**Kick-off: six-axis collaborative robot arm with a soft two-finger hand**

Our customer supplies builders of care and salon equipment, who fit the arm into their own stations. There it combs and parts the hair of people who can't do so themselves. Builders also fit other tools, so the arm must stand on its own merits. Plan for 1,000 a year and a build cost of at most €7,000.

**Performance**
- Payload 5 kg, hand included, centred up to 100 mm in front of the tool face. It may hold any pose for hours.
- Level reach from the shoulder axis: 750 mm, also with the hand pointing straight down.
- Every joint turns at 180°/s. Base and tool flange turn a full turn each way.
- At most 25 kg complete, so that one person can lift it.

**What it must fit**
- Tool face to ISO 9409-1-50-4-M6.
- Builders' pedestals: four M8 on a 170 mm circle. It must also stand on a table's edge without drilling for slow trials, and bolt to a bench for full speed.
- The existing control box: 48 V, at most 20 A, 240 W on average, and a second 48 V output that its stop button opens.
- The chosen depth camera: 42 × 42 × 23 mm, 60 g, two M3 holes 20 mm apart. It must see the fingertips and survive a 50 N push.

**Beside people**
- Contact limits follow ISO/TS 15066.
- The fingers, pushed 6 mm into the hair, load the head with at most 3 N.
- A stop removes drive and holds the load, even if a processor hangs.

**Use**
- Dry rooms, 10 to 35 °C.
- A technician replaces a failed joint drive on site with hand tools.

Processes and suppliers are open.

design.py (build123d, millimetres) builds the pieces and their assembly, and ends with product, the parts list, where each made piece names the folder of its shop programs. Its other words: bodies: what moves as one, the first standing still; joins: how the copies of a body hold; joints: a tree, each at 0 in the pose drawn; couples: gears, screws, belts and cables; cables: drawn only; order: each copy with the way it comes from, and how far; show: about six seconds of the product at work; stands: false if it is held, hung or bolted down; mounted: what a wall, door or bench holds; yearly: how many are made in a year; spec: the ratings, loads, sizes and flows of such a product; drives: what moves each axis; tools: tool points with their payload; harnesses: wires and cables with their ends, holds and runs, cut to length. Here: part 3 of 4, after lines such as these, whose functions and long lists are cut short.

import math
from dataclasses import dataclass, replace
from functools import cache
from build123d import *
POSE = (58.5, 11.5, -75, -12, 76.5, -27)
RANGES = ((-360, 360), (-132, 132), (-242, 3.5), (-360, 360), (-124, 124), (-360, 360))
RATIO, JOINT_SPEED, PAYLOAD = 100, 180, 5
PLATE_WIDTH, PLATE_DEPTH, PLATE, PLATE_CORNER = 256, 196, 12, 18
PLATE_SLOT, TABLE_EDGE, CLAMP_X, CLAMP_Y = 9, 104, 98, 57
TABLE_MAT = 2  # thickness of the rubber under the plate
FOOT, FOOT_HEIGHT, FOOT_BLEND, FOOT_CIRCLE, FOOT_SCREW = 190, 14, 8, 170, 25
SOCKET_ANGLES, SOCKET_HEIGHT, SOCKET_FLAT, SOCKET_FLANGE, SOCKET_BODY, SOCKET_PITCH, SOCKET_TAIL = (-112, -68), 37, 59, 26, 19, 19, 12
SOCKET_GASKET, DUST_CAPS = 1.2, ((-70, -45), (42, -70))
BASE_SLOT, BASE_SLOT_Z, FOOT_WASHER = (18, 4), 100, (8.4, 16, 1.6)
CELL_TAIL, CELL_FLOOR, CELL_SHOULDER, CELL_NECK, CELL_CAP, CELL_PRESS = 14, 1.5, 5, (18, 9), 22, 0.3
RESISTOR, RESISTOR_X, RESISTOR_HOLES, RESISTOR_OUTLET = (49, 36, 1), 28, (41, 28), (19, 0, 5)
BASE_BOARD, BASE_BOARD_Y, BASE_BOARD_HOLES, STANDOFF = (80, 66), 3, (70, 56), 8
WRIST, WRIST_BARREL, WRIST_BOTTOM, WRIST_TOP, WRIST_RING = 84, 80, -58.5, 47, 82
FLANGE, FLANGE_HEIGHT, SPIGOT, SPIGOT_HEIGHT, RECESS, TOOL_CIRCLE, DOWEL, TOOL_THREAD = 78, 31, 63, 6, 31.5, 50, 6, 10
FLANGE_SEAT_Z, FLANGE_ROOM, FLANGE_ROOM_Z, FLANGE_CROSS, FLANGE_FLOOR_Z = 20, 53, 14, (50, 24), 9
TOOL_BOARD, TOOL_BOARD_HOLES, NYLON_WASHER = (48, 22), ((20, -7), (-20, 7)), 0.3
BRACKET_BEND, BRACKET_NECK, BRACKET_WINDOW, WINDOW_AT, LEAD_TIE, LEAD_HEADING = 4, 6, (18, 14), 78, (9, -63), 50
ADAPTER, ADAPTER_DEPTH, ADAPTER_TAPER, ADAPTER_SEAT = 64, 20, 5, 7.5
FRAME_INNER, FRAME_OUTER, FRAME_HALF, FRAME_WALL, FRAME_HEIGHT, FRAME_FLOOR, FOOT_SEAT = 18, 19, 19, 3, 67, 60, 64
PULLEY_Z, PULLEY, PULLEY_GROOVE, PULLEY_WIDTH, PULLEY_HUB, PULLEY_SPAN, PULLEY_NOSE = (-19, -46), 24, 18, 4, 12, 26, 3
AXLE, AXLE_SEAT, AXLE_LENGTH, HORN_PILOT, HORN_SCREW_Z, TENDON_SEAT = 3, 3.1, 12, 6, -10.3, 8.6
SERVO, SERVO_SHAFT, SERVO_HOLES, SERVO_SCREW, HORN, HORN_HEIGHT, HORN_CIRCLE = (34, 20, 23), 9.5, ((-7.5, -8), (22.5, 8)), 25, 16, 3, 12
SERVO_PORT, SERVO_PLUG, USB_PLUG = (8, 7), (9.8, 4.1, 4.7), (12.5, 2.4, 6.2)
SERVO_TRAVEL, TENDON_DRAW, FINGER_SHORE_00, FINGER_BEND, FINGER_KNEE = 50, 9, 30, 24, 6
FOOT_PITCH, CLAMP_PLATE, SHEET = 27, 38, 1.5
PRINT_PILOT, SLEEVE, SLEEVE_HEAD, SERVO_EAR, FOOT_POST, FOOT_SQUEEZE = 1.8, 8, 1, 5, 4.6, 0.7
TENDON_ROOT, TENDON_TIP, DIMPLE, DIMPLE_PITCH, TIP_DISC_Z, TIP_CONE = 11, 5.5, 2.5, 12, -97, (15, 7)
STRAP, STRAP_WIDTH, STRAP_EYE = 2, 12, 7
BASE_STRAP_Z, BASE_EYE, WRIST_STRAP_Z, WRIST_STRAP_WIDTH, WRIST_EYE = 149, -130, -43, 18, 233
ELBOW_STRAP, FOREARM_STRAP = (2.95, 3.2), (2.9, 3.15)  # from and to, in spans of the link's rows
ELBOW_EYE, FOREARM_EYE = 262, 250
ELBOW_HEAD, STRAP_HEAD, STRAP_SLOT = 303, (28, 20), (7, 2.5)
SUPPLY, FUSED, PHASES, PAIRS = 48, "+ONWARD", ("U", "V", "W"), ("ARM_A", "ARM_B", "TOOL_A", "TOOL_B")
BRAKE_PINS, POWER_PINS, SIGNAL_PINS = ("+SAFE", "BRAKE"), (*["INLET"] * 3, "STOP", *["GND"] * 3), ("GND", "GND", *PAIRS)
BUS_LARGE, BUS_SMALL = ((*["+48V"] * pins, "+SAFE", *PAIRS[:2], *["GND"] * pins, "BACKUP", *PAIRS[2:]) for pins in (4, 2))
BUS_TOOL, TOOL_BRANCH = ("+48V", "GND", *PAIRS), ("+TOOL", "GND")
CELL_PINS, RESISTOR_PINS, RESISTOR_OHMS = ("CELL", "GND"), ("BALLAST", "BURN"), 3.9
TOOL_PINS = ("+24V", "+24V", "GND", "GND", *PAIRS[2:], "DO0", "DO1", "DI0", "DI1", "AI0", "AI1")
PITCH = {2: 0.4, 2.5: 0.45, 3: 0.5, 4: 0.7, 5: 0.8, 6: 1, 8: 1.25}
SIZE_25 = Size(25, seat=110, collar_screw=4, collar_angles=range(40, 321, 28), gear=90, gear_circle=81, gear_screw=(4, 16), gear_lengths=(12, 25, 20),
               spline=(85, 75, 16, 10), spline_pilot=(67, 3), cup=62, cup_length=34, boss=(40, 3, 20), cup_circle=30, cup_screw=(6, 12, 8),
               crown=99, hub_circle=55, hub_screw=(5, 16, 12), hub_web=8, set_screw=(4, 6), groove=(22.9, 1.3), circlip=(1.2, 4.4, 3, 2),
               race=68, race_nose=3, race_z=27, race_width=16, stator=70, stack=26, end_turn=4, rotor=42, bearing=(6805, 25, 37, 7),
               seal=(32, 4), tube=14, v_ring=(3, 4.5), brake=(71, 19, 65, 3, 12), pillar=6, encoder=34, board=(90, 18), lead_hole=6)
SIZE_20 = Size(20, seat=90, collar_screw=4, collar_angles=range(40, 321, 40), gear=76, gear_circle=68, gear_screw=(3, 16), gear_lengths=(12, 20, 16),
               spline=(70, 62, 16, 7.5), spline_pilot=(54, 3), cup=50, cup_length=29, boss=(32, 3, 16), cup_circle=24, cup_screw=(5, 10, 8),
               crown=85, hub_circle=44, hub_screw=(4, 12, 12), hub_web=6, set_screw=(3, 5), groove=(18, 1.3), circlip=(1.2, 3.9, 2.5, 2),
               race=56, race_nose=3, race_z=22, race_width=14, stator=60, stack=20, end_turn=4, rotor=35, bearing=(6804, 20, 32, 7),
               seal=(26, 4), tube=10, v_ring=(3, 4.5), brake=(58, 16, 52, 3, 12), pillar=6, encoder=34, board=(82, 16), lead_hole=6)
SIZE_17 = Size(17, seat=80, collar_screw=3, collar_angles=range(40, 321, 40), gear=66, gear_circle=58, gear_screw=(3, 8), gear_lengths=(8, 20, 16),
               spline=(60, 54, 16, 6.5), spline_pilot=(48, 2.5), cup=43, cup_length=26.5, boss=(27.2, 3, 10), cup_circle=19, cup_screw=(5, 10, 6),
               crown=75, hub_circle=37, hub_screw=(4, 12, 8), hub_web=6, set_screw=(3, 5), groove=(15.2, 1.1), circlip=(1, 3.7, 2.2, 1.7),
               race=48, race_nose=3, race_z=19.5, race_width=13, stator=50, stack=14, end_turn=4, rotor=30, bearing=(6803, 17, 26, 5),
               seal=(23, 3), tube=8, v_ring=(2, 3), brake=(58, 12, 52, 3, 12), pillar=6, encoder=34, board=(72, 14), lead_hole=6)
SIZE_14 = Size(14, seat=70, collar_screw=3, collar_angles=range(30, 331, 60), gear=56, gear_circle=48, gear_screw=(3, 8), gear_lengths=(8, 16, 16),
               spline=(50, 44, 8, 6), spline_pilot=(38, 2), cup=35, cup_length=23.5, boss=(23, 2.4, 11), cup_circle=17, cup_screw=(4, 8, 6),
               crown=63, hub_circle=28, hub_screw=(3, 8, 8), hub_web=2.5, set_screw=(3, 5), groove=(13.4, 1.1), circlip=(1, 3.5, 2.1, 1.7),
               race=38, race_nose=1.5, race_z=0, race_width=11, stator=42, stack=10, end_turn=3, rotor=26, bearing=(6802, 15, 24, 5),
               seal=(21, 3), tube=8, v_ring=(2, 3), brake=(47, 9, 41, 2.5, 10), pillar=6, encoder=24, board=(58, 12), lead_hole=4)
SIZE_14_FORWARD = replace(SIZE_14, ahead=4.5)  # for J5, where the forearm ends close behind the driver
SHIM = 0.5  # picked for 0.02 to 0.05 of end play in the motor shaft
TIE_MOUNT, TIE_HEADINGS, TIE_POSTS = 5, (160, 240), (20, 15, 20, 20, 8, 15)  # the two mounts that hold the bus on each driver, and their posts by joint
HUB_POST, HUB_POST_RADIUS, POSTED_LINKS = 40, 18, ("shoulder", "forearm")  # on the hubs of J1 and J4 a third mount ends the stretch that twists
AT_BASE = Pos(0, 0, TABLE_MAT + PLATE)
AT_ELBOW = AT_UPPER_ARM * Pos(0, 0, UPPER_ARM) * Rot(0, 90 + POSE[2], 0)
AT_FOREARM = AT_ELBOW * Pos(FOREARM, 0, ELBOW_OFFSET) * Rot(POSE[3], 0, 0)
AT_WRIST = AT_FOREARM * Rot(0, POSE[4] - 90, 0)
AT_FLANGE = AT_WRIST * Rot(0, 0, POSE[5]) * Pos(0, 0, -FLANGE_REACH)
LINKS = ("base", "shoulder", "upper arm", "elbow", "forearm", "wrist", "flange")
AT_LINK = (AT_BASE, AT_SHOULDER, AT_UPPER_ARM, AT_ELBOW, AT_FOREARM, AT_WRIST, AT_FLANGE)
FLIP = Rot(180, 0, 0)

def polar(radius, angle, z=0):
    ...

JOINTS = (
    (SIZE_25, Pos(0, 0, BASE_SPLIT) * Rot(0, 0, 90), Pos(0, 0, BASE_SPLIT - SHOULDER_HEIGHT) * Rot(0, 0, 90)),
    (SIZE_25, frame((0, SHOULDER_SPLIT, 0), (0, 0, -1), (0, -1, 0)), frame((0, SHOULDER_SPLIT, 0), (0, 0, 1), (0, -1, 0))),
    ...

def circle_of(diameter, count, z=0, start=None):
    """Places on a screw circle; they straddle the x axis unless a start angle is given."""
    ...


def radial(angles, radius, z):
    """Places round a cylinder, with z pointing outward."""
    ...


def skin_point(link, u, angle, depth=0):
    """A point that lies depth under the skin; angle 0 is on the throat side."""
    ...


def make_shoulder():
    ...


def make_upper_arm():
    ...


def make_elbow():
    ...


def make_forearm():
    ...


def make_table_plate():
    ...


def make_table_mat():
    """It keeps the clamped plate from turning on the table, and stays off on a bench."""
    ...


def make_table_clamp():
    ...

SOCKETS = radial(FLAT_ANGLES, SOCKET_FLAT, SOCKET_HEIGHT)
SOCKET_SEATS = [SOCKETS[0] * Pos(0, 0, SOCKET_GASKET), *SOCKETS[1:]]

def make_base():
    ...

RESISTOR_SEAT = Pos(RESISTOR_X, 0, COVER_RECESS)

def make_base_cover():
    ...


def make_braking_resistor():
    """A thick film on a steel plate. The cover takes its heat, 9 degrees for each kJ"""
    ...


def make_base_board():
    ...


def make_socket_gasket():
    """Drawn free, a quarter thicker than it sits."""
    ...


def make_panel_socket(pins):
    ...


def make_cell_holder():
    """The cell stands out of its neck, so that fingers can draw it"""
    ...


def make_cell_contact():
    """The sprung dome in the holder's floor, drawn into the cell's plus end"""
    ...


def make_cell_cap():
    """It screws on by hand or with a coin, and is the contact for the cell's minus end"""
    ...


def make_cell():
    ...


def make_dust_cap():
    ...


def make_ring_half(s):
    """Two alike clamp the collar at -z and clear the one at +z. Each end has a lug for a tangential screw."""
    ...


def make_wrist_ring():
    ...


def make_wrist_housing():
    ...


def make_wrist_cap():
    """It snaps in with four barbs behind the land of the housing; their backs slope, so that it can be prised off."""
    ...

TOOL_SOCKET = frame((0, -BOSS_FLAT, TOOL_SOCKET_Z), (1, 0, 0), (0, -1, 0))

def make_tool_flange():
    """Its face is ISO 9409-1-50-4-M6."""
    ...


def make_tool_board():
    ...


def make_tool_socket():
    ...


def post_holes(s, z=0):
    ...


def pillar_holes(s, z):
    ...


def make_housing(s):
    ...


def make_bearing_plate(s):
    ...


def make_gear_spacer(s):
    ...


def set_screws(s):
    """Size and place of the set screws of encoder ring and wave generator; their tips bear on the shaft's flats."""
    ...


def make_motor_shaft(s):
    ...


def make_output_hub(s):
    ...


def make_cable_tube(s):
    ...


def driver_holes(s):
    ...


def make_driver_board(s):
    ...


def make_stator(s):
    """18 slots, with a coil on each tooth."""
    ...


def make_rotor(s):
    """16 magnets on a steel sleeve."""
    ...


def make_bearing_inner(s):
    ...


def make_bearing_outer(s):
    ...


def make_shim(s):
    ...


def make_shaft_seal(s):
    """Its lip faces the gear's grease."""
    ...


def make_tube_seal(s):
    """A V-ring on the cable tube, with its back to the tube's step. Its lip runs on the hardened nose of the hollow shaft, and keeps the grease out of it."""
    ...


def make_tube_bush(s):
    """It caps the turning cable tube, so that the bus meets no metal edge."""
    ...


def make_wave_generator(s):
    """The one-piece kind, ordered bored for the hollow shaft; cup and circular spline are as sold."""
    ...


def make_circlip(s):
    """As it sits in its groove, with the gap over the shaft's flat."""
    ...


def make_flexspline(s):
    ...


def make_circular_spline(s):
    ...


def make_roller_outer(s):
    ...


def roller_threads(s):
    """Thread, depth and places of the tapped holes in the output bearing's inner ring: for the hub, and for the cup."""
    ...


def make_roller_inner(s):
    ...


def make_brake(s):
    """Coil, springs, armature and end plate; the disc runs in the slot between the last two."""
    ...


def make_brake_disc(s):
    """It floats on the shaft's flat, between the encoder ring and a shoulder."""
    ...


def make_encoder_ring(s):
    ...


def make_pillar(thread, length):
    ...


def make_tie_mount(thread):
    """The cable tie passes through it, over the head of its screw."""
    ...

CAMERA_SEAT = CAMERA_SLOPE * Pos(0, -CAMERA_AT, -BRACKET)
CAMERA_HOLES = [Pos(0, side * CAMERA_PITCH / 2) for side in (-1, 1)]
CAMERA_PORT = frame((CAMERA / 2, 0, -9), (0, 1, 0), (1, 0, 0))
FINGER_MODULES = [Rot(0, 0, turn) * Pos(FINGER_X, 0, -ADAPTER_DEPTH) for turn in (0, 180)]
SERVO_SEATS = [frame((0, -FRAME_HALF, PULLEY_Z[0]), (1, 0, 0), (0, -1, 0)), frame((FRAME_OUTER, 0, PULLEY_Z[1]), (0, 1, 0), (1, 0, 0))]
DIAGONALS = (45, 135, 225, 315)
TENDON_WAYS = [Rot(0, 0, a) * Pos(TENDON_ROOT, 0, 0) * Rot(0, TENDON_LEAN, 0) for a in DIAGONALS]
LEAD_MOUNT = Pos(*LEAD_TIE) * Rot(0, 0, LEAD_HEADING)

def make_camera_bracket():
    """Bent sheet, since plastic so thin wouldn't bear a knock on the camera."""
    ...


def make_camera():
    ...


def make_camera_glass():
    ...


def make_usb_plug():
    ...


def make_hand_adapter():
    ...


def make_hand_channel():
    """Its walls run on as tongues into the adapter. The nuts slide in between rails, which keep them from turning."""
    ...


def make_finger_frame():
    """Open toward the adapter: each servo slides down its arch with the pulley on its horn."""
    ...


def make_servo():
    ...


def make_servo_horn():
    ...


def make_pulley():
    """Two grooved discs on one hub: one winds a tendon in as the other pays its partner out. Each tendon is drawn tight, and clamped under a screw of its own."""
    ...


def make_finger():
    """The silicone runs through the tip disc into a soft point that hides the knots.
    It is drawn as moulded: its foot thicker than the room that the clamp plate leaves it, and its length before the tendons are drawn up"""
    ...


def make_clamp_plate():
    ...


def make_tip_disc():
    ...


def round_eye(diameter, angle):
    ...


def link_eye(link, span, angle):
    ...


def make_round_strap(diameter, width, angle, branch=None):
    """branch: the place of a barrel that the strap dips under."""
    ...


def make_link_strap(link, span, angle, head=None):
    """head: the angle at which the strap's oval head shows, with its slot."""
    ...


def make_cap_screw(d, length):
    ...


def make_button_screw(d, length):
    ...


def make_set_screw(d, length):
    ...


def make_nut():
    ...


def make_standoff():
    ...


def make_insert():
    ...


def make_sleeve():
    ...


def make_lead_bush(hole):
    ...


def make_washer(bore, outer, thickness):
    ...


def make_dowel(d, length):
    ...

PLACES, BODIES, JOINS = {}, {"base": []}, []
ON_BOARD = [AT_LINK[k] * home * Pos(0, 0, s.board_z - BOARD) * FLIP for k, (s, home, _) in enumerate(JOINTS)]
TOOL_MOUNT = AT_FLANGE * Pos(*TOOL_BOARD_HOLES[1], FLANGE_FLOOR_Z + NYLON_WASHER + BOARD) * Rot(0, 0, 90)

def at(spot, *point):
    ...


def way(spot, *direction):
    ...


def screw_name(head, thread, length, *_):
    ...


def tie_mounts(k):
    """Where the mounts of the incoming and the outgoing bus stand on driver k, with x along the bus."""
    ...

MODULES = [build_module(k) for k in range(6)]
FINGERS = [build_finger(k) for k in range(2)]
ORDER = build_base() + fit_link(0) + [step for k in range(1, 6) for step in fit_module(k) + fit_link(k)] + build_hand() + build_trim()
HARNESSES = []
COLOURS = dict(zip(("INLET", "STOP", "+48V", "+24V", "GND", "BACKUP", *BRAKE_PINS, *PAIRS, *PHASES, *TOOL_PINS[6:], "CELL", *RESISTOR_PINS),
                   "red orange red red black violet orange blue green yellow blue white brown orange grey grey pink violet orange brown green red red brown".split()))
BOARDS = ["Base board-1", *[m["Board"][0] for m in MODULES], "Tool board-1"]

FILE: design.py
# Each section of the bus: the nets of its plugs, its power wires, its amps, and its free lengths from plug to plug, by way of its holds.
# Those into shoulder, upper arm, elbow and forearm are long enough to plug and tie the module 60 clear of the mouth; the slack then lies in the link.
BUSES = ((BUS_LARGE, "AWG20", 20, (90, 25)), (BUS_LARGE, "AWG20", 20, (28, 292, 330, 24)), (BUS_LARGE, "AWG20", 11, (28, 820, 25)), (BUS_SMALL, "AWG20", 5.2, (24, 570, 22)),
         (BUS_SMALL, "AWG24", 2.5, (27, 245, 320, 19)), (BUS_SMALL, "AWG24", 1.4, (18, 285, 22)), (BUS_TOOL, "AWG28", 0.3, (21, 220, 26)))
LEAD_LENGTHS = {25: (60, 60), 20: (90, 55), 17: (85, 45), 14: (60, 40)}  # motor, brake
MOTOR_WIRES = {25: ("AWG16", 10), 20: ("AWG18", 5), 17: ("AWG18", 3), 14: ("AWG24", 1.4)}  # amps at rated torque; at the joint's peak 15, 8, 5.5 and 3
THIN_WIRES = {"STOP": ("AWG22", 0.8), "+SAFE": ("AWG24", 0.8), "BACKUP": ("AWG28", 0.01), **{net: ("AWG28", 0.05) for net in PAIRS}}


def harness(name, after, start, finish, run, wires, holds=None, braid="b"):
    """braid: the end or hold from which on a braid guards it against chafing."""
    via = ["a", *run, "b"]
    runs = [{"via": via[:via.index(braid) + 1]}, {"via": via[via.index(braid):], "cover": "braid"}]
    HARNESSES.append({"name": name, "after": after, "ends": {"a": start, "b": finish}, "holds": holds or {}, "runs": [r for r in runs if len(r["via"]) > 1],
                      "wires": [[net, f"a.{a}", f"b.{b}", size, amps] for net, a, b, size, amps in wires]})


def end(copy, by, spot, **words):
    """The wires leave along the z axis of spot, in a row along its x axis."""
    return {"on": copy, "by": by, "at": at(spot), "out": way(spot), "row": way(spot, 1, 0, 0), **words}


def pin_to_pin(first, second, power, amps, thin=THIN_WIRES):
    """A wire for each pin of the second plug, from the pin of the first that has its net. The two wires of each RS-485 pair are twisted together, and have no jacket."""
    wires = []
    for k, net in enumerate(second):
        size, load = thin.get(net, (power, amps / second.count(net)))
        wires.append((net, first.index(net) + second[:k].count(net) + 1, k + 1, f"{size} PTFE flex {'twisted ' * (net in PAIRS)}{COLOURS[net]}", round(load, 2)))
    return wires


def solder_cups(copy, spot, circle, count):
    return end(copy, "solder", spot, pins={str(k + 1): at(spot * p) for k, p in enumerate(circle_of(circle, count))})


def tie(copy, spot, lift, **words):
    """It holds a bundle on a mount, so that pull and twist stay off the plug."""
    return {"tie": copy, "at": at(spot, 0, 0, TIE_MOUNT + lift), "along": way(spot, 1, 0, 0), **words}


def bus_way(k, slack=None):
    """From the tie on driver k into its cable tube, out of the hub, and through the next link to the back of its driver. slack: its length beyond a tie on the hub."""
    s, home, _ = JOINTS[k]
    front, link, (x, y) = AT_LINK[k] * home, LINKS[k + 1], driver_holes(s)[1]
    bow = TWIST_BOWS.get(link, ((0.45 * x, 1.35 * y, TIE_POSTS[k] + TIE_MOUNT + 5), (0, 0, 6)))
    points = [at(ON_BOARD[k], *p) for p in bow] + [at(front, 0, 0, z) for z in (s.board_z, s.floor, s.hub_top - s.ahead)]
    points += [at(front, 0, 0, s.hub_top + 0.8 * HUB_POST), "hub", slack] if slack else []
    points += [at(AT_LINK[k + 1], *skin_point(link, u, angle, 14)) for u, angle in SLACK_WAYS.get(link, ())]
    return points + ([at(ON_BOARD[k + 1], *p) for p in BUS_ARRIVALS[link]] if link in BUS_ARRIVALS else [at(AT_FLANGE, -11, -4, FLANGE_SEAT_Z - 3.5)])


# Through J1, J4 and J6 the bus is loose PTFE wires with no braid or jacket to bind them, and stays on the axis as far as the room allows: for 190, 160 and 115.
# A turn each way, taken by that stretch alone, is 1900, 2200 and 3200 degrees a metre, where its thickest wires bear 2500, 3400 and 4400.
TWIST_BOWS = {"shoulder": ((-17, 29, 33), (-4, 18, 39), (0, 0, 24)), "forearm": ((-13, 24, 31), (-3, 15, 36), (0, 0, 23)), "flange": ((-10, 22, 24), (1, 23, 29), (2, 12, 33), (0, 0, 22))}
# The bus winds along the inner wall of each link, by place along it and angle round it, and then passes over the next driver
SLACK_WAYS = {"shoulder": ((2.8, 80), (2.6, 130), (2.8, 200), (3.4, 250)), "upper arm": ((1.2, 170), (2.2, 140), (3.2, 60), (4.2, -20), (5.2, -100), (6.2, -170)),
              "elbow": ((1, 170), (1.9, 100), (2.6, 20), (3.2, -70), (3.8, -160)), "forearm": ((1.4, 215), (1.7, 130), (2.1, 50), (2.6, -30), (3.2, -90))}
BUS_ARRIVALS = {"shoulder": ((35, -30, 25),), "upper arm": ((35, -26, 28),), "elbow": ((22, -20, 34),), "forearm": ((34, -12, 2), (18, -15, 11)), "wrist": ((-26, -20, -8), (-23, -26, 8), (-8, -16, 34), (14, -15, 30))}

for name, socket, spot, ref, nets, size, amps, length in (("Power inlet", "Power socket-1", SOCKET_SEATS[0], "J1", POWER_PINS, "AWG18", BUSES[0][2], 72),
                                                          ("Signal inlet", "Signal socket-1", SOCKET_SEATS[1], "J3", SIGNAL_PINS, "AWG26", 0.1, 72)):
    harness(name, "Signal socket-1", solder_cups(socket, AT_BASE * spot * Pos(0, 0, -SOCKET_TAIL) * FLIP, 9, len(nets)), {"board": BOARDS[0], "ref": ref}, [length], pin_to_pin(nets, nets, size, amps))
harness("Cell lead", "Cell holder-1", end("Cell holder-1", "lead", AT_BASE * SOCKETS[2] * Pos(0, 0, -CELL_TAIL) * FLIP), {"board": BOARDS[0], "ref": "J5"}, [70],
        pin_to_pin(CELL_PINS, CELL_PINS, "AWG26", 0.01))
harness("Resistor lead", "Base board-1", end("Braking resistor-1", "lead", AT_BASE * RESISTOR_SEAT * Pos(*RESISTOR_OUTLET) * Rot(0, 0, 90)), {"board": BOARDS[0], "ref": "J4"}, [55],
        pin_to_pin(RESISTOR_PINS, RESISTOR_PINS, "AWG18", 5))
for k, (nets, size, amps, lengths) in enumerate(BUSES):
    wires, lift = pin_to_pin(BUS_SMALL if nets is BUS_TOOL else nets, nets, size, amps), len(nets) / 5 + 0.3
    if nets is BUS_TOOL:
        wires[0] = (f"{TOOL_BRANCH[0]}>+48V", len(BUS_SMALL) + 1, *wires[0][2:])
    elif LINKS[k] in ("elbow", "forearm"):
        wires = [(f"{FUSED}>{net}" if net == "+48V" else net, *rest) for net, *rest in wires]
    later = {"after": MODULES[k]["Board screws"][0] if k < 6 else "Cap screw M2x5-1"}
    holds, run = {"in": tie(MODULES[k]["Mounts"][0], tie_mounts(k)[0], lift, **later) if k < 6 else tie("Tie mount M2-1", TOOL_MOUNT, lift, **later)}, [lengths[-2], "in", lengths[-1]]
    if k:
        holds["out"] = tie(MODULES[k - 1]["Mounts"][1], tie_mounts(k - 1)[1], lift, **({"after": "@flange"} if k == 6 else {}))
        run = [lengths[0], "out", lengths[1], *bus_way(k - 1, *lengths[2:-1]), *run[1:]]
    if LINKS[k] in POSTED_LINKS:
        s, _, out = JOINTS[k - 1]
        holds["hub"] = tie(*MODULES[k - 1]["Hub tie"]["Tie mount M3"], AT_LINK[k] * out * post_holes(s, s.hub_top + HUB_POST)[0], lift)
    harness(f"Bus {k + 1}", MODULES[max(k - 1, 0)]["Board screws"][0], {"board": BOARDS[k], "ref": "J2", "fitted_in_place": k > 0, "keyed": "by label"},
            {"board": BOARDS[k + 1], "ref": "J1", "keyed": "by label", **later}, run, wires, holds, "hub" if "hub" in holds else "b" if nets is BUS_TOOL else "a")
for k, (m, (s, home, _)) in enumerate(zip(MODULES, JOINTS)):
    front, small, outside = AT_LINK[k] * home, s.name == 14, s.tail / 2 + (4 if s.name == 14 else 6)
    coil, magnet = (front * radial([angle], radius, z)[0] * Rot(0, 0, 90) for angle, radius, z in ((0, s.stator / 2 - 2.5, s.lead_z), (11, s.brake[0] / 2, s.back - 3)))
    arch = [] if s is SIZE_25 else [at(ON_BOARD[k], outside / 2 + 9, 0, 14 if small else 26)]
    # The leads pass their bush as the stator goes in, and are only plugged at this step
    harness(f"Motor {k + 1}", m["Board screws"][0], end(m["Stator"][0], "lead", coil), {"board": m["Board"][0], "ref": "J3", "fitted_in_place": True},
            [LEAD_LENGTHS[s.name][0], at(front, outside, -1, s.back), at(front, outside, -1, s.board_z), *arch], pin_to_pin(PHASES, PHASES, *MOTOR_WIRES[s.name]))
    harness(f"Brake {k + 1}", m["Board screws"][0], end(m["Brake"][0], "lead", magnet), {"board": m["Board"][0], "ref": "J4"},
            [LEAD_LENGTHS[s.name][1], at(front, outside - 1, 5, s.board_z), at(ON_BOARD[k], outside - 5, -8, 13)], pin_to_pin(BRAKE_PINS, BRAKE_PINS, "AWG26", 0.12, {}))
harness("Tool port", "Cap screw M2x5-1", end("Tool socket-1", "lead", AT_FLANGE * TOOL_SOCKET * Pos(0, 0, -8) * FLIP, pitch=0.3), {"board": BOARDS[-1], "ref": "J2", "fitted_in_place": True}, [25],
        pin_to_pin(TOOL_PINS, TOOL_PINS, "AWG30", 0.5, {net: ("AWG30", 0.1) for net in TOOL_PINS[4:]}))

# The servos' lead is tied to the camera's bracket, passes its window in a sleeve, and is spliced into four branches below it; two of them pass through the channel
SERVO_CORES = (("GND", "AWG18 black", 1.8), ("+5V", "AWG18 red", 1.8), ("DATA", "AWG24 white", 0.005))  # amps of one stalled servo
SERVO_BRANCHES = ((45, (22, -54, -30)), (140, (30, -56, -50), (64, -38, -54), (78, -6, -58)), (150, (0, -20, -35), (0, 20, -35), (-6, 46, -32), (-22, 60, -32)),
                  (125, (0, -20, -41), (0, 20, -41), (-8, 30, -49), "case", 95, (-50, 29, -54), (-76, 14, -58), (-82, -2, -59)))
SERVO_LEAD = AT_FLANGE * LEAD_MOUNT * Pos(8, 0, TIE_MOUNT + 2.3)
HARNESSES.append({
    "name": "Servo feed", "after": "Camera-1",
    "ends": {"lead": {"by": "open", "body": "flange", "at": at(SERVO_LEAD), "out": way(SERVO_LEAD, -1, 0, 0)},
             "splice": {"by": "splice", "body": "flange", "at": at(AT_FLANGE, 0, -66, -17), "along": way(AT_FLANGE, 0, 1, 0)},
             **{f"s{n + 1}": end(f"Servo-{n + 1}", "JST EH 3", AT_FLANGE * FINGER_MODULES[n // 2] * SERVO_SEATS[n % 2] * Pos(*SERVO_PORT, SERVO[2]), keyed="alike on purpose: one bus",
                                 fitted_in_place=n > 1) for n in range(4)}},
    "holds": {"tie": tie(f"Tie mount M3-{len(PLACES['Tie mount M3'])}", AT_FLANGE * LEAD_MOUNT, 2.3), "fork": {"at": at(AT_FLANGE, 0, -48, -22), "along": way(AT_FLANGE, 0, 1, 0), "body": "flange"},
              "case": {"tie": "Servo-3", "at": at(AT_FLANGE * FINGER_MODULES[1] * SERVO_SEATS[0], 0, -SERVO[1] / 2 - 1.5, SERVO[2] / 2), "along": way(AT_FLANGE, -1, 0, 0)}},
    "runs": [{"via": ["lead", 8, "tie", 48, at(AT_FLANGE, -2, -WINDOW_AT - 2, -2), "splice"], "cover": "sleeve"}, ["splice", 20, "fork"],
             *[["fork", *[at(AT_FLANGE, *p) if isinstance(p, tuple) else p for p in branch], f"s{n + 1}"] for n, branch in enumerate(SERVO_BRANCHES)]],
    "wires": [wire for pin, (net, size, amps) in enumerate(SERVO_CORES, 1)
              for wire in ([net, f"lead.{pin}", f"splice.{pin}", size, 4 * amps], *[[net, f"splice.{pin}", f"s{n + 1}.{pin}", "AWG22 PTFE black", amps] for n in range(4)])]})


def along(link, *spots):
    """Points just above a link's skin, each by its place along the link and its angle round it."""
    return [(link, at(AT_LINK[LINKS.index(link)], *skin_point(link, u, angle, -6))) for u, angle in spots]


def lead(d, finish, points):
    spots = [Vector(p) for _, p in points]
    ways = [((b - a).normalized() if k else Vector()) + ((c - b).normalized() if k + 1 < len(spots) else Vector()) for k, (a, b, c) in enumerate(zip(spots[:1] + spots, spots, spots[1:] + spots[-1:]))]
    return {"d": d, "finish": finish, "through": [[on, p, [round(v, 3) for v in w.normalized()]] for (on, p), w in zip(points, ways)]}


# The hand's outer leads are rigged by the user, who sets the controller's limits to suit: a tie on the bracket relieves the plugs, and a loop follows a quarter turn of J6 each way.
# They slide in the straps' eyes, and come off for full turns of J1, J4 and J6; from the bracket on they are drawn, not laid
EYES = {"wrist": AT_WRIST * Pos(0, 0, WRIST_STRAP_Z) * round_eye(WRIST, WRIST_EYE), "forearm": AT_FOREARM * link_eye("forearm", FOREARM_STRAP, FOREARM_EYE) * FLIP,
        "elbow": AT_ELBOW * link_eye("elbow", ELBOW_STRAP, ELBOW_EYE) * FLIP, "base": AT_BASE * Pos(0, 0, BASE_STRAP_Z) * round_eye(SIZE_25.shell, BASE_EYE) * FLIP}


def through(link, x=0, y=0):
    return [(link, at(EYES[link], x, y, z)) for z in (-6, 6)]


def wrist_loop(x, y, sag, droops=False):
    """x, y: the lead's place in the straps' eyes. One that droops hangs over the front of the wrist's strap first."""
    start = ((-39, -40, -29), (-42, -29, -44), (-46, -16, -37), (-52, -5, -21)) if droops else ((-45, -27, -14), (-65, -10, -11))
    return [*through("wrist", x, y), *[("wrist", at(AT_WRIST, u + x, v + y, z - sag)) for u, v, z in (*start, (-77, 22, -21))],
            ("forearm", at(AT_FOREARM, -70 + x, 64 + y, -50 - sag)), *through("forearm", x, y)]


def service_loop(out):
    """From the tie on the bracket a little way round the flange, and back up to the wrist's strap."""
    return [(link, at(AT_FLANGE, *polar(radius + out, angle, z))) for link, radius, angle, z in (("flange", 49, 292, 6), ("flange", 47, 322, 12), ("wrist", 47, 312, 26), ("wrist", 48, 275, 29))]


OUTER_LEADS = [
    lead(3.5, "black rubber", [*[("flange", at(AT_FLANGE * CAMERA_SEAT * CAMERA_PORT, 0, y, 5)) for y in (14, 20)],
                               *[("flange", at(AT_FLANGE * LEAD_MOUNT, x, -4, TIE_MOUNT + 2)) for x in (-10, 2)], *service_loop(3), *wrist_loop(0, -1.2, 0)]),
    *[lead(1.4 if net == "DATA" else 2, size.split()[1] + " plastic", [("flange", at(SERVO_LEAD, 0, 1.4 * k, 0)), *service_loop(1.4 * k - 1), *wrist_loop(1.7 * k, 1.4, 5 + 2 * k, net == "DATA")])
      for k, (net, size, _) in enumerate(SERVO_CORES, -1)],
    lead(5.5, "grey fabric", [*through("forearm"), *along("forearm", (2, 235), (1, 220)), *along("elbow", (7, 150), (6, 150), (5, 170), (4, 190), (3.5, 220)), *through("elbow"),
                              *along("elbow", (2.85, 225), (2.75, 185), (2.4, 145), (1.8, 115)), *along("upper arm", (9, 70), (8, 70), (7, 80), (6, 55), (5, 50), (4, 50)),
                              *along("shoulder", (6, 90), (4, 120), (3, 140), (1, 150)), *[("base", at(AT_BASE, *polar(65, angle, z))) for angle, z in ((160, 178), (200, 165))], *through("base"),
                              *[("base", at(AT_BASE, *polar(65, angle, z))) for angle, z in ((-105, 125), (-70, 98), (-35, 83), (0, 78), (35, 80), (60, 62))],
                              ("base", at(AT_BASE, 30, TABLE_EDGE, FOOT_HEIGHT + 2))])]
TETHERS = [lead(1.5, "black rubber", [("base", at(AT_BASE * socket, -SOCKET_PITCH / 2, side * y, z)) for y, z in ((SOCKET_FLANGE / 2, 2), (21, 7))] + [("base", at(AT_BASE, *cap, FOOT_HEIGHT + 9.8))])
           for socket, cap, side in zip(SOCKETS, DUST_CAPS, (-1, 1))]

# ---- Pieces, drives and tendons
WHITE, SILVER, SATIN = "#f1efe8 paint", "#a9a6a0 paint", "aluminium"
PIECES = {}


def made(name, material, finish):
    PIECES[name] = {"folder": name.lower().replace(" ", "_"), "material": material, "finish": finish}


def bought(name, what, finish=None, material=None, grams=None, threads=None, **words):
    PIECES[name] = {key: value for key, value in dict(bought=what, finish=finish, material=material, grams=grams, threads=threads, **words).items() if value}


def threads(size, depth, spots, male=False, pitch=None):
    return [{"male": male, "d": size, "pitch": pitch or PITCH[size], "from": at(p), "to": at(p, 0, 0, -depth)} for p in spots]


for name in ("Base", "Shoulder", "Upper arm", "Elbow", "Forearm", "Wrist housing"):
    made(name, "aluminium A356", WHITE)
for name in ("Tool flange", "Wrist ring", f"Housing {SIZE_14_FORWARD.label}", f"Output hub {SIZE_14_FORWARD.label}"):
    made(name, "aluminium 6061-T6", SATIN)
for name in ("Base board", "Tool board"):
    made(name, "FR4", "green plastic")
for name in ("Hand adapter", "Hand channel", "Finger frame"):
    made(name, "PETG", "white plastic")
made("Clamp plate", "ABS", "white plastic")
made("Tip disc", "aluminium 5052-H32", SATIN)
made("Table plate", "aluminium 6061-T6", "#ece8e4 paint")
made("Base cover", "aluminium 5052-H32", SATIN)
made("Camera bracket", "aluminium 5052-H32", "white paint")
made("Wrist cap", "PC-ABS", "#f1efe8 plastic")
made("Pulley", "PA12", "#8fd19a plastic")
made("Finger", "silicone", "#33302e rubber")

# Grams of stator, rotor, wave generator, flexspline, circular spline, the output bearing's rings and the brake; N m of motor and brake; N m at the joint, rated and peak.
# The joint's figures stay within 75% of the motor's torque times the ratio, and within the gear's limits for mean and peak torque.
# Each brake holds about twice what weight and payload ask, or more, and slips before the gear reaches its momentary limit (369, 191, 143 and 70 N m).
CATALOGUE = {25: ((455, 144, 175, 41, 196, 290, 436, 330), (1.8, 5.3, 2), (135, 200)), 20: ((275, 79, 85, 27, 107, 198, 272, 215), (0.9, 2.8, 1), (64, 105)),
             17: ((135, 39, 55, 22, 67, 147, 197, 175), (0.5, 1.5, 0.5), (31, 68)), 14: ((63, 19, 35, 13, 45, 100, 93, 85), (0.19, 0.6, 0.25), (12, 28))}
for s in (SIZE_25, SIZE_20, SIZE_17, SIZE_14):
    grams, (rated, peak, holding), _ = CATALOGUE[s.name]
    motor = f"frameless brushless motor {s.stator} x {s.stack}, 48 V, {rated} N m, {peak} N m peak, 3000 rpm"
    gear, roller = f"strain wave reducer, high-torque cup set, size {s.name}, {RATIO}:1", f"sealed crossed roller bearing {s.gear} x {s.race_width}"
    brake = f"spring-applied brake {s.brake[0]} x {s.brake[1]}, 48 V, {holding} N m"
    for kind in ("Housing", "Bearing plate", "Gear spacer", "Output hub", "Cable tube"):
        made(f"{kind} {s.name}", "aluminium 6061-T6", SATIN)
    made(f"Motor shaft {s.name}", "steel C45", "blackened steel")
    made(f"Driver board {s.board[0]}", "FR4", "green plastic")
    if s is not SIZE_14:
        made(f"Ring half {s.shell}", "PC-ABS", SILVER)
    bought(f"Stator {s.name}", motor, "copper", "steel", grams[0])
    bought(f"Rotor {s.name}", motor, "blackened steel", "steel", grams[1])
    in_encoder, in_generator = (threads(*screw, [spot]) for screw, spot in set_screws(s))
    for kind, mass, tapped in zip(("Wave generator", "Flexspline", "Circular spline"), grams[2:], (in_generator, None, None)):
        bought(f"{kind} {s.name}", gear, "steel", "steel", mass, tapped)
    bought(f"Output bearing outer {s.name}", roller, "steel", "steel", grams[5])
    bought(f"Output bearing inner {s.name}", roller, "steel", "steel", grams[6], [thread for holes in roller_threads(s) for thread in threads(*holes)])
    bought(f"Brake {s.name}", brake, "zinc steel", "steel", grams[7], threads(s.brake[3], 6, pillar_holes(s, s.brake_end)))
    bought(f"Brake disc {s.name}", brake, "blackened steel", "steel", s.name)
    bought(f"Encoder ring {s.name}", f"two-pole N35SH magnetic encoder ring on a steel hub, {s.encoder} x {s.shaft_end}", "blackened steel", "steel", 11, in_encoder)
    bought(f"Shaft seal {s.name}", f"rotary shaft seal {s.journal} x {s.seal[0]} x {s.seal[1]}", "black rubber", "rubber NBR", 2)
    bought(f"Circlip {s.name}", f"circlip DIN 471 {s.shaft_end} x {s.circlip[0]}", "blackened steel", "spring steel", flexible=True)
    bought(f"Shim {s.name}", f"shim ring for a {s.bearing[2]} bearing, {SHIM} thick", "steel", "steel")
    bought(f"Tube bush {s.name}", f"insulating end bush for a {s.tube} tube", "black plastic", "PA6", 0.2)
    bought(f"Tube seal {s.name}", f"V-ring seal VA-{s.tube}", "black rubber", "rubber NBR", 0.5)
    bought(f"Lead bush {s.lead_hole}", f"insulating cable bush for a {s.lead_hole} hole", "black plastic", "PA6", 0.1)
    for ring in ("inner", "outer"):
        bought(f"Bearing {s.bearing[0]} {ring}", f"ball bearing {s.bearing[0]}-2Z C3", "steel", "steel")  # greased for life; the tight journal takes up part of its clearance
SPACERS = {"Pillar M3": (3, SIZE_25.pillar), "Pillar M2.5": (2.5, SIZE_14.pillar), "Post M3x40": (3, HUB_POST), "Post M3x20": (3, 20),
           "Post M3x15": (3, 15), "Post M2.5x8": (2.5, 8), "Post M2.5x15": (2.5, 15)}
for name, (size, length) in SPACERS.items():
    bought(name, f"hexagon spacer M{size} x {length}, male and female", "brass", "brass", threads=threads(size, 5, [Pos()], male=True) + threads(size, length - 0.8, [Pos(0, 0, length)]))
for size in (2, 2.5, 3):
    bought(f"Tie mount M{size}", f"screw-down cable tie mount for M{size}", "white plastic", "PA6")
# All threads in metal get thread locker, and the gear's stacked faces a sealant. On aluminium, M3, M4 and M5 are drawn to 3.2, 5 and 8 kN (under 250 MPa below the head):
# at a friction of 0.15 each of those screw circles carries 1.6 times its joint's peak torque or more.
# The cups' screws bear on steel and are drawn to the gear maker's torque, at which they carry 230, 130, 77 and 43 N m.
MODULE_SCREWS = {screw_name("Cap", *screw) for s, _, _ in JOINTS for screw in (*[(s.gear_screw[0], length) for length in s.gear_lengths], s.cup_screw, s.hub_screw, s.brake[3:])}
for name in PLACES:
    head, _, size = name.partition(" screw ")
    if size:
        grade, finish = (" 12.9", "blackened steel") if name in MODULE_SCREWS else (" 10.9", "zinc steel") if head == "Sunk" else ("", "blackened steel" if head == "Set" else "stainless steel")
        bought(name, {"Cap": "ISO4762 ", "Sunk": "ISO10642 ", "Button": "ISO7380 ", "Set": "ISO4026 ", "Tapping": "TAPPING 2.2x"}[head] + size + grade, finish)
for name, what in (("Nut M3", "ISO10511 M3"), ("Nylon washer", "NYLON M2"), ("Washer M8", "ISO7089 M8"), ("Standoff", f"STANDOFF M3x{STANDOFF}"), ("Insert", "INSERT M4x8"),
                   ("Dowel", f"ISO2338 {DOWEL}x16"), ("Pulley pin", f"ISO2338 {AXLE}x{AXLE_LENGTH}")):
    bought(name, what)
for name in ("Base", "Elbow", "Forearm", "Wrist"):
    bought(name + " strap", f"hook-and-loop strap, {name.lower()} length", "black fabric", "fabric", 4)
bought("Sleeve", f"headed compression limiter sleeve for M6, {SLEEVE} x {ADAPTER_SEAT}", "zinc steel", "steel", 1)
bought("Table clamp", "screw clamp for a table's edge, 4 kN", "black paint", "steel", 150)
bought("Table mat", f"rubber mat {PLATE_WIDTH} x {PLATE_DEPTH} x {TABLE_MAT}", "black rubber", "rubber NBR", 130)
bought("Power socket", "7-pin flange socket, 500 V 12 A a pin", "nickel", "zinc", 28)
bought("Socket gasket", "flange gasket for a 20 socket", "#b3202c rubber", "silicone")
bought("Signal socket", "6-pin flange socket, 250 V 5 A", "black plastic", "PA6", 14)
CELL_HOLDER = "flanged panel holder for a 1/2 AA, with screw cap and leads"
CELL_THREAD = (CELL_NECK[0], CELL_NECK[1] - CELL_SHOULDER, [Pos(0, 0, CELL_NECK[1])])
bought("Cell holder", CELL_HOLDER, "black plastic", "PA6", 6, threads(*CELL_THREAD, male=True, pitch=1))
bought("Cell contact", CELL_HOLDER, "nickel", "phosphor bronze", 0.5, flexible=True)
bought("Cell cap", CELL_HOLDER, "nickel", "brass", 18, threads(*CELL_THREAD, pitch=1))
bought("Cell", "primary lithium cell CR14250, 3 V 950 mAh", "nickel", "steel", 11)
bought("Braking resistor", f"thick-film braking resistor {RESISTOR_OHMS} ohm, 1 kJ in 1 s, with thermal fuse and leads", "#2d4a3c paint", "steel", 18)
bought("Dust cap", "dust cap for a 20 socket", "black rubber", "rubber", 2)
bought("Tool socket", "12-pin panel socket, 30 V 1.5 A", "nickel", "brass", 5, threads(8, 8, [Pos()], male=True, pitch=1))
SERVO_UNIT, CAMERA_UNIT = "smart servo 20 x 34 x 26, 288:1, 5 V, 0.93 N m", "depth camera 42 x 42 x 23, USB 5 V"
bought("Servo", SERVO_UNIT, "black plastic", "PA6", 21)
bought("Servo horn", SERVO_UNIT, "black plastic", "PA6", 2, threads(2, HORN_HEIGHT, circle_of(HORN_CIRCLE, 4)))
bought("Camera", CAMERA_UNIT, "aluminium", "aluminium", 56, threads(3, 4.5, CAMERA_HOLES))
bought("USB plug", "angled micro USB 3 plug", "black plastic", "PVC", 4)
bought("Camera glass", CAMERA_UNIT, "black plastic", "glass", 4)

HINGES, DRIVES, COUPLES, CORDS = [], [], [], []
for k, (m, (s, home, _), axis) in enumerate(zip(MODULES, JOINTS, ((0, 0, 1), (0, 1, 0), (0, 1, 0), (1, 0, 0), (0, 1, 0), (0, 0, 1)))):
    name, line = f"J{k + 1}", {"type": "hinge", "on": LINKS[k], "at": at(AT_LINK[k] * home), "axis": way(AT_LINK[k], *axis)}
    HINGES += [{"name": name, "moves": LINKS[k + 1], "range": [end - POSE[k] for end in RANGES[k]], **line}, {"name": name + " rotor", "moves": name + " rotor", **line}]
    DRIVES.append({"joint": name, "by": m["Stator"] + m["Rotor"], "rated": CATALOGUE[s.name][2][0], "peak": CATALOGUE[s.name][2][1], "speed": JOINT_SPEED, "brake": True})
    COUPLES.append({"follows": name + " rotor", "drive": name, "ratio": -RATIO, "between": m["Wave generator"] + m["Flexspline"], "unit": True})
for k, f in enumerate(FINGERS):
    for n, seat in enumerate(AT_FLANGE * FINGER_MODULES[k] * p for p in SERVO_SEATS):
        name, pulley = f"servo {2 * k + n + 1}", f"pulley {2 * k + n + 1}"
        HINGES.append({"name": name, "type": "hinge", "on": "flange", "moves": pulley, "at": at(seat), "axis": way(seat), "range": [-SERVO_TRAVEL, SERVO_TRAVEL]})
        DRIVES.append({"joint": name, "by": [f["servo"][n], f["horn"][n]], "rated": 0.18, "peak": 0.93, "speed": 480})
        # A pair of tendons on one diagonal runs from its clamp screws over the pulley's two grooves and through the finger to knots under the tip disc, and bends the finger that way
        bend, diagonal = f"finger {k + 1} bend {n + 1}", DIAGONALS[n - 1]
        for side, groove, angle in ((1, PULLEY_WIDTH / 2, diagonal), (-1, PULLEY_SPAN - PULLEY_WIDTH / 2, diagonal + 180)):
            channel = f["root"] * TENDON_WAYS[DIAGONALS.index(angle % 360)]
            CORDS.append({"d": 0.5, "finish": "white plastic", "through": [
                *[[on, at(wound, 0, PULLEY_GROOVE / 2 + 0.6, -HORN_HEIGHT - PULLEY_NOSE - groove), way(wound, side, 0, 0)] for on, wound in ((pulley, seat), ("flange", seat * Rot(0, 0, -90 * side)))],
                *[[on, at(channel, 0, 0, z), way(channel, 0, 0, -1)] for on, z in zip(f["bodies"], (FOOT_SEAT - FRAME_FLOOR, -FINGER_KNEE, TIP_DISC_Z - SHEET - 0.8))]]})
        HINGES.append({"name": bend, "type": "hinge", "on": f["bodies"][n], "moves": f["bodies"][n + 1], "at": at(f["root"], 0, 0, -FINGER_KNEE),
                       "axis": way(f["root"] * Rot(0, 0, diagonal), 0, -1, 0), "range": [-FINGER_BEND, FINGER_BEND], "flexes": f["finger"][0]})
        COUPLES.append({"follows": bend, "drive": name, "ratio": FINGER_BEND / SERVO_TRAVEL, "cable": True})


def stroke(seconds, arm, servos):
    return {"move": {**{f"J{k + 1}": angle for k, angle in enumerate(arm)}, **{f"servo {k + 1}": share * SERVO_TRAVEL for k, share in enumerate(servos)}}, "seconds": seconds}

SHOW = [stroke(1.5, (-60, -30, 12, 45, -125, 50), (0, 0, 0, 0)), stroke(1.5, (-25, 8, -14, 12, -7, -35), (0.6, 0.6, 0.6, 0.6)),
        stroke(0.7, (-25, 16, -8, 12, -21, -35), (-0.325, -0.325, -0.325, -0.325)), stroke(1.2, (14, 16, -8, 12, -21, 20), (0.6, -0.6, -0.6, 0.6)),
        stroke(1.1, (0, 0, 0, 0, 0, 0), (0, 0, 0, 0))]

if __name__ == "__main__":
    assembly = Compound(children=[
        PLACES["Table plate"][0] * make_table_plate(),  # Table plate-1
        PLACES["Table mat"][0] * make_table_mat(),  # Table mat-1
        PLACES["Base"][0] * make_base(),  # Base-1
        PLACES["Shoulder"][0] * make_shoulder(),  # Shoulder-1
        PLACES["Upper arm"][0] * make_upper_arm(),  # Upper arm-1
        PLACES["Elbow"][0] * make_elbow(),  # Elbow-1
        PLACES["Forearm"][0] * make_forearm(),  # Forearm-1
        PLACES["Wrist ring"][0] * make_wrist_ring(),  # Wrist ring-1
        PLACES["Wrist housing"][0] * make_wrist_housing(),  # Wrist housing-1
        PLACES["Wrist cap"][0] * make_wrist_cap(),  # Wrist cap-1
        PLACES["Tool flange"][0] * make_tool_flange(),  # Tool flange-1
        *[spot * make_housing(SIZE_25) for spot in PLACES["Housing 25"]],  # Housing 25
        *[spot * make_stator(SIZE_25) for spot in PLACES["Stator 25"]],  # Stator 25
        *[spot * make_bearing_plate(SIZE_25) for spot in PLACES["Bearing plate 25"]],  # Bearing plate 25
        *[spot * make_shaft_seal(SIZE_25) for spot in PLACES["Shaft seal 25"]],  # Shaft seal 25
        *[spot * make_circular_spline(SIZE_25) for spot in PLACES["Circular spline 25"]],  # Circular spline 25
        *[spot * make_gear_spacer(SIZE_25) for spot in PLACES["Gear spacer 25"]],  # Gear spacer 25
        *[spot * make_roller_outer(SIZE_25) for spot in PLACES["Output bearing outer 25"]],  # Output bearing outer 25
        *[spot * make_brake(SIZE_25) for spot in PLACES["Brake 25"]],  # Brake 25
        *[spot * make_motor_shaft(SIZE_25) for spot in PLACES["Motor shaft 25"]],  # Motor shaft 25
        *[spot * make_rotor(SIZE_25) for spot in PLACES["Rotor 25"]],  # Rotor 25
        *[spot * make_wave_generator(SIZE_25) for spot in PLACES["Wave generator 25"]],  # Wave generator 25
        *[spot * make_circlip(SIZE_25) for spot in PLACES["Circlip 25"]],  # Circlip 25
        *[spot * make_brake_disc(SIZE_25) for spot in PLACES["Brake disc 25"]],  # Brake disc 25
        *[spot * make_encoder_ring(SIZE_25) for spot in PLACES["Encoder ring 25"]],  # Encoder ring 25
        *[spot * make_flexspline(SIZE_25) for spot in PLACES["Flexspline 25"]],  # Flexspline 25
        *[spot * make_roller_inner(SIZE_25) for spot in PLACES["Output bearing inner 25"]],  # Output bearing inner 25
        *[spot * make_output_hub(SIZE_25) for spot in PLACES["Output hub 25"]],  # Output hub 25
        *[spot * make_cable_tube(SIZE_25) for spot in PLACES["Cable tube 25"]],  # Cable tube 25
        *[spot * make_tube_seal(SIZE_25) for spot in PLACES["Tube seal 25"]],  # Tube seal 25
        *[spot * make_bearing_inner(SIZE_25) for spot in PLACES["Bearing 6805 inner"]],  # Bearing 6805 inner
        *[spot * make_bearing_outer(SIZE_25) for spot in PLACES["Bearing 6805 outer"]],  # Bearing 6805 outer
        *[spot * make_shim(SIZE_25) for spot in PLACES["Shim 25"]],  # Shim 25
        *[spot * make_tube_bush(SIZE_25) for spot in PLACES["Tube bush 25"]],  # Tube bush 25
        *[spot * make_driver_board(SIZE_25) for spot in PLACES["Driver board 90"]],  # Driver board 90
        *[spot * make_pillar(3, SIZE_25.pillar) for spot in PLACES["Pillar M3"]],  # Pillar M3
        *[spot * make_lead_bush(SIZE_25.lead_hole) for spot in PLACES["Lead bush 6"]],  # Lead bush 6
        PLACES["Housing 20"][0] * make_housing(SIZE_20),  # Housing 20-1
        PLACES["Stator 20"][0] * make_stator(SIZE_20),  # Stator 20-1
        PLACES["Bearing plate 20"][0] * make_bearing_plate(SIZE_20),  # Bearing plate 20-1
        PLACES["Shaft seal 20"][0] * make_shaft_seal(SIZE_20),  # Shaft seal 20-1
        PLACES["Circular spline 20"][0] * make_circular_spline(SIZE_20),  # Circular spline 20-1
        PLACES["Gear spacer 20"][0] * make_gear_spacer(SIZE_20),  # Gear spacer 20-1
        PLACES["Output bearing outer 20"][0] * make_roller_outer(SIZE_20),  # Output bearing outer 20-1
        PLACES["Brake 20"][0] * make_brake(SIZE_20),  # Brake 20-1
        PLACES["Motor shaft 20"][0] * make_motor_shaft(SIZE_20),  # Motor shaft 20-1
        PLACES["Rotor 20"][0] * make_rotor(SIZE_20),  # Rotor 20-1
        PLACES["Wave generator 20"][0] * make_wave_generator(SIZE_20),  # Wave generator 20-1
        PLACES["Circlip 20"][0] * make_circlip(SIZE_20),  # Circlip 20-1
        PLACES["Brake disc 20"][0] * make_brake_disc(SIZE_20),  # Brake disc 20-1
        PLACES["Encoder ring 20"][0] * make_encoder_ring(SIZE_20),  # Encoder ring 20-1
        PLACES["Flexspline 20"][0] * make_flexspline(SIZE_20),  # Flexspline 20-1
        PLACES["Output bearing inner 20"][0] * make_roller_inner(SIZE_20),  # Output bearing inner 20-1
        PLACES["Output hub 20"][0] * make_output_hub(SIZE_20),  # Output hub 20-1
        PLACES["Cable tube 20"][0] * make_cable_tube(SIZE_20),  # Cable tube 20-1
        PLACES["Tube seal 20"][0] * make_tube_seal(SIZE_20),  # Tube seal 20-1
        *[spot * make_bearing_inner(SIZE_20) for spot in PLACES["Bearing 6804 inner"]],  # Bearing 6804 inner
        *[spot * make_bearing_outer(SIZE_20) for spot in PLACES["Bearing 6804 outer"]],  # Bearing 6804 outer
        PLACES["Shim 20"][0] * make_shim(SIZE_20),  # Shim 20-1
        PLACES["Tube bush 20"][0] * make_tube_bush(SIZE_20),  # Tube bush 20-1
        PLACES["Driver board 82"][0] * make_driver_board(SIZE_20),  # Driver board 82-1
        PLACES["Driver board 72"][0] * make_driver_board(SIZE_17),  # Driver board 72-1
        PLACES["Housing 17"][0] * make_housing(SIZE_17),  # Housing 17-1
        PLACES["Stator 17"][0] * make_stator(SIZE_17),  # Stator 17-1
        PLACES["Bearing plate 17"][0] * make_bearing_plate(SIZE_17),  # Bearing plate 17-1
        PLACES["Shaft seal 17"][0] * make_shaft_seal(SIZE_17),  # Shaft seal 17-1
        PLACES["Circular spline 17"][0] * make_circular_spline(SIZE_17),  # Circular spline 17-1
        PLACES["Gear spacer 17"][0] * make_gear_spacer(SIZE_17),  # Gear spacer 17-1
        PLACES["Output bearing outer 17"][0] * make_roller_outer(SIZE_17),  # Output bearing outer 17-1
        PLACES["Brake 17"][0] * make_brake(SIZE_17),  # Brake 17-1
        PLACES["Motor shaft 17"][0] * make_motor_shaft(SIZE_17),  # Motor shaft 17-1
        PLACES["Rotor 17"][0] * make_rotor(SIZE_17),  # Rotor 17-1
        PLACES["Wave generator 17"][0] * make_wave_generator(SIZE_17),  # Wave generator 17-1
        PLACES["Circlip 17"][0] * make_circlip(SIZE_17),  # Circlip 17-1
        PLACES["Brake disc 17"][0] * make_brake_disc(SIZE_17),  # Brake disc 17-1
        PLACES["Encoder ring 17"][0] * make_encoder_ring(SIZE_17),  # Encoder ring 17-1
        PLACES["Flexspline 17"][0] * make_flexspline(SIZE_17),  # Flexspline 17-1
        PLACES["Output bearing inner 17"][0] * make_roller_inner(SIZE_17),  # Output bearing inner 17-1
        PLACES["Output hub 17"][0] * make_output_hub(SIZE_17),  # Output hub 17-1
        PLACES["Cable tube 17"][0] * make_cable_tube(SIZE_17),  # Cable tube 17-1
        PLACES["Tube seal 17"][0] * make_tube_seal(SIZE_17),  # Tube seal 17-1
        *[spot * make_bearing_inner(SIZE_17) for spot in PLACES["Bearing 6803 inner"]],  # Bearing 6803 inner
        *[spot * make_bearing_outer(SIZE_17) for spot in PLACES["Bearing 6803 outer"]],  # Bearing 6803 outer
        PLACES["Shim 17"][0] * make_shim(SIZE_17),  # Shim 17-1
        PLACES["Tube bush 17"][0] * make_tube_bush(SIZE_17),  # Tube bush 17-1
        PLACES["Housing 14 forward"][0] * make_housing(SIZE_14_FORWARD),  # Housing 14 forward-1
        PLACES["Housing 14"][0] * make_housing(SIZE_14),  # Housing 14-1
        *[spot * make_stator(SIZE_14) for spot in PLACES["Stator 14"]],  # Stator 14
        *[spot * make_bearing_plate(SIZE_14) for spot in PLACES["Bearing plate 14"]],  # Bearing plate 14
        *[spot * make_shaft_seal(SIZE_14) for spot in PLACES["Shaft seal 14"]],  # Shaft seal 14
        *[spot * make_circular_spline(SIZE_14) for spot in PLACES["Circular spline 14"]],  # Circular spline 14
        *[spot * make_gear_spacer(SIZE_14) for spot in PLACES["Gear spacer 14"]],  # Gear spacer 14
        *[spot * make_roller_outer(SIZE_14) for spot in PLACES["Output bearing outer 14"]],  # Output bearing outer 14
        *[spot * make_brake(SIZE_14) for spot in PLACES["Brake 14"]],  # Brake 14
        *[spot * make_motor_shaft(SIZE_14) for spot in PLACES["Motor shaft 14"]],  # Motor shaft 14
        *[spot * make_rotor(SIZE_14) for spot in PLACES["Rotor 14"]],  # Rotor 14
        *[spot * make_wave_generator(SIZE_14) for spot in PLACES["Wave generator 14"]],  # Wave generator 14
        *[spot * make_circlip(SIZE_14) for spot in PLACES["Circlip 14"]],  # Circlip 14
        *[spot * make_brake_disc(SIZE_14) for spot in PLACES["Brake disc 14"]],  # Brake disc 14
        *[spot * make_encoder_ring(SIZE_14) for spot in PLACES["Encoder ring 14"]],  # Encoder ring 14
        *[spot * make_flexspline(SIZE_14) for spot in PLACES["Flexspline 14"]],  # Flexspline 14
        *[spot * make_roller_inner(SIZE_14) for spot in PLACES["Output bearing inner 14"]],  # Output bearing inner 14
        PLACES["Output hub 14 forward"][0] * make_output_hub(SIZE_14_FORWARD),  # Output hub 14 forward-1
        PLACES["Output hub 14"][0] * make_output_hub(SIZE_14),  # Output hub 14-1
        *[spot * make_cable_tube(SIZE_14) for spot in PLACES["Cable tube 14"]],  # Cable tube 14
        *[spot * make_tube_seal(SIZE_14) for spot in PLACES["Tube seal 14"]],  # Tube seal 14
        *[spot * make_bearing_inner(SIZE_14) for spot in PLACES["Bearing 6802 inner"]],  # Bearing 6802 inner
        *[spot * make_bearing_outer(SIZE_14) for spot in PLACES["Bearing 6802 outer"]],  # Bearing 6802 outer
        *[spot * make_shim(SIZE_14) for spot in PLACES["Shim 14"]],  # Shim 14
        *[spot * make_tube_bush(SIZE_14) for spot in PLACES["Tube bush 14"]],  # Tube bush 14
        *[spot * make_driver_board(SIZE_14) for spot in PLACES["Driver board 58"]],  # Driver board 58
        *[spot * make_pillar(2.5, SIZE_14.pillar) for spot in PLACES["Pillar M2.5"]],  # Pillar M2.5
        *[spot * make_lead_bush(SIZE_14.lead_hole) for spot in PLACES["Lead bush 4"]],  # Lead bush 4
        *[spot * make_ring_half(SIZE_25) for spot in PLACES["Ring half 122"]],  # Ring half 122
        *[spot * make_ring_half(SIZE_20) for spot in PLACES["Ring half 102"]],  # Ring half 102
        *[spot * make_ring_half(SIZE_17) for spot in PLACES["Ring half 92"]],  # Ring half 92
        *[spot * make_nut() for spot in PLACES["Nut M3"]],  # Nut M3
        *[spot * make_servo() for spot in PLACES["Servo"]],  # Servo
        *[spot * make_servo_horn() for spot in PLACES["Servo horn"]],  # Servo horn
        *[spot * make_pulley() for spot in PLACES["Pulley"]],  # Pulley
        *[spot * make_finger() for spot in PLACES["Finger"]],  # Finger
        *[spot * make_tip_disc() for spot in PLACES["Tip disc"]],  # Tip disc
        *[spot * make_clamp_plate() for spot in PLACES["Clamp plate"]],  # Clamp plate
        PLACES["Base cover"][0] * make_base_cover(),  # Base cover-1
        *[spot * make_standoff() for spot in PLACES["Standoff"]],  # Standoff
        PLACES["Power socket"][0] * make_panel_socket(len(POWER_PINS)),  # Power socket-1
        PLACES["Signal socket"][0] * make_panel_socket(len(SIGNAL_PINS)),  # Signal socket-1
        PLACES["Base board"][0] * make_base_board(),  # Base board-1
        PLACES["Braking resistor"][0] * make_braking_resistor(),  # Braking resistor-1
        PLACES["Cell holder"][0] * make_cell_holder(),  # Cell holder-1
        PLACES["Cell contact"][0] * make_cell_contact(),  # Cell contact-1
        PLACES["Cell"][0] * make_cell(),  # Cell-1
        PLACES["Cell cap"][0] * make_cell_cap(),  # Cell cap-1
        PLACES["Tool socket"][0] * make_tool_socket(),  # Tool socket-1
        *[spot * make_washer(2.2, 5, NYLON_WASHER) for spot in PLACES["Nylon washer"]],  # Nylon washer
        *[spot * make_washer(*FOOT_WASHER) for spot in PLACES["Washer M8"]],  # Washer M8
        PLACES["Tool board"][0] * make_tool_board(),  # Tool board-1
        PLACES["Dowel"][0] * make_dowel(DOWEL, 16),  # Dowel-1
        *[spot * make_dowel(AXLE, AXLE_LENGTH) for spot in PLACES["Pulley pin"]],  # Pulley pin
        PLACES["Hand adapter"][0] * make_hand_adapter(),  # Hand adapter-1
        *[spot * make_insert() for spot in PLACES["Insert"]],  # Insert
        PLACES["Hand channel"][0] * make_hand_channel(),  # Hand channel-1
        *[spot * make_finger_frame() for spot in PLACES["Finger frame"]],  # Finger frame
        PLACES["Camera bracket"][0] * make_camera_bracket(),  # Camera bracket-1
        *[spot * make_sleeve() for spot in PLACES["Sleeve"]],  # Sleeve
        PLACES["Camera"][0] * make_camera(),  # Camera-1
        PLACES["Camera glass"][0] * make_camera_glass(),  # Camera glass-1
        *[spot * make_table_clamp() for spot in PLACES["Table clamp"]],  # Table clamp
        *[spot * make_dust_cap() for spot in PLACES["Dust cap"]],  # Dust cap
        PLACES["USB plug"][0] * make_usb_plug(),  # USB plug-1
        PLACES["Socket gasket"][0] * make_socket_gasket(),  # Socket gasket-1
        PLACES["Base strap"][0] * make_round_strap(SIZE_25.shell, STRAP_WIDTH, BASE_EYE),  # Base strap-1
        PLACES["Elbow strap"][0] * make_link_strap("elbow", ELBOW_STRAP, ELBOW_EYE, ELBOW_HEAD),  # Elbow strap-1
        PLACES["Forearm strap"][0] * make_link_strap("forearm", FOREARM_STRAP, FOREARM_EYE),  # Forearm strap-1
        PLACES["Wrist strap"][0] * make_round_strap(WRIST, WRIST_STRAP_WIDTH, WRIST_EYE, Pos(0, 0, -WRIST_STRAP_Z) * Rot(-90, 0, 0)),  # Wrist strap-1
        *[spot * make_pillar(3, HUB_POST) for spot in PLACES["Post M3x40"]],  # Post M3x40
        *[spot * make_pillar(3, 20) for spot in PLACES["Post M3x20"]],  # Post M3x20
        *[spot * make_pillar(3, 15) for spot in PLACES["Post M3x15"]],  # Post M3x15
        *[spot * make_pillar(2.5, 8) for spot in PLACES["Post M2.5x8"]],  # Post M2.5x8
        *[spot * make_pillar(2.5, 15) for spot in PLACES["Post M2.5x15"]],  # Post M2.5x15
        *[spot * make_tie_mount(3) for spot in PLACES["Tie mount M3"]],  # Tie mount M3
        *[spot * make_tie_mount(2.5) for spot in PLACES["Tie mount M2.5"]],  # Tie mount M2.5
        *[spot * make_tie_mount(2) for spot in PLACES["Tie mount M2"]],  # Tie mount M2
        *[spot * make_set_screw(4, 6) for spot in PLACES["Set screw M4x6"]],  # Set screw M4x6
        *[spot * make_set_screw(3, 5) for spot in PLACES["Set screw M3x5"]],  # Set screw M3x5
        *[spot * make_set_screw(2, 4) for spot in PLACES["Set screw M2x4"]],  # Set screw M2x4
        *[spot * make_cap_screw(4, 12) for spot in PLACES["Cap screw M4x12"]],  # Cap screw M4x12
        *[spot * make_cap_screw(4, 20) for spot in PLACES["Cap screw M4x20"]],  # Cap screw M4x20
        *[spot * make_cap_screw(4, 25) for spot in PLACES["Cap screw M4x25"]],  # Cap screw M4x25
        *[spot * make_cap_screw(5, 16) for spot in PLACES["Cap screw M5x16"]],  # Cap screw M5x16
        *[spot * make_cap_screw(3, 16) for spot in PLACES["Cap screw M3x16"]],  # Cap screw M3x16
        *[spot * make_cap_screw(3, 20) for spot in PLACES["Cap screw M3x20"]],  # Cap screw M3x20
        *[spot * make_cap_screw(2, 6) for spot in PLACES["Cap screw M2x6"]],  # Cap screw M2x6
        *[spot * make_cap_screw(2, 10) for spot in PLACES["Cap screw M2x10"]],  # Cap screw M2x10
        *[spot * make_cap_screw(5, 10) for spot in PLACES["Cap screw M5x10"]],  # Cap screw M5x10
        *[spot * make_cap_screw(3, 12) for spot in PLACES["Cap screw M3x12"]],  # Cap screw M3x12
        *[spot * make_button_screw(3, 4) for spot in PLACES["Button screw M3x4"]],  # Button screw M3x4
        *[spot * make_button_screw(3, 5) for spot in PLACES["Button screw M3x5"]],  # Button screw M3x5
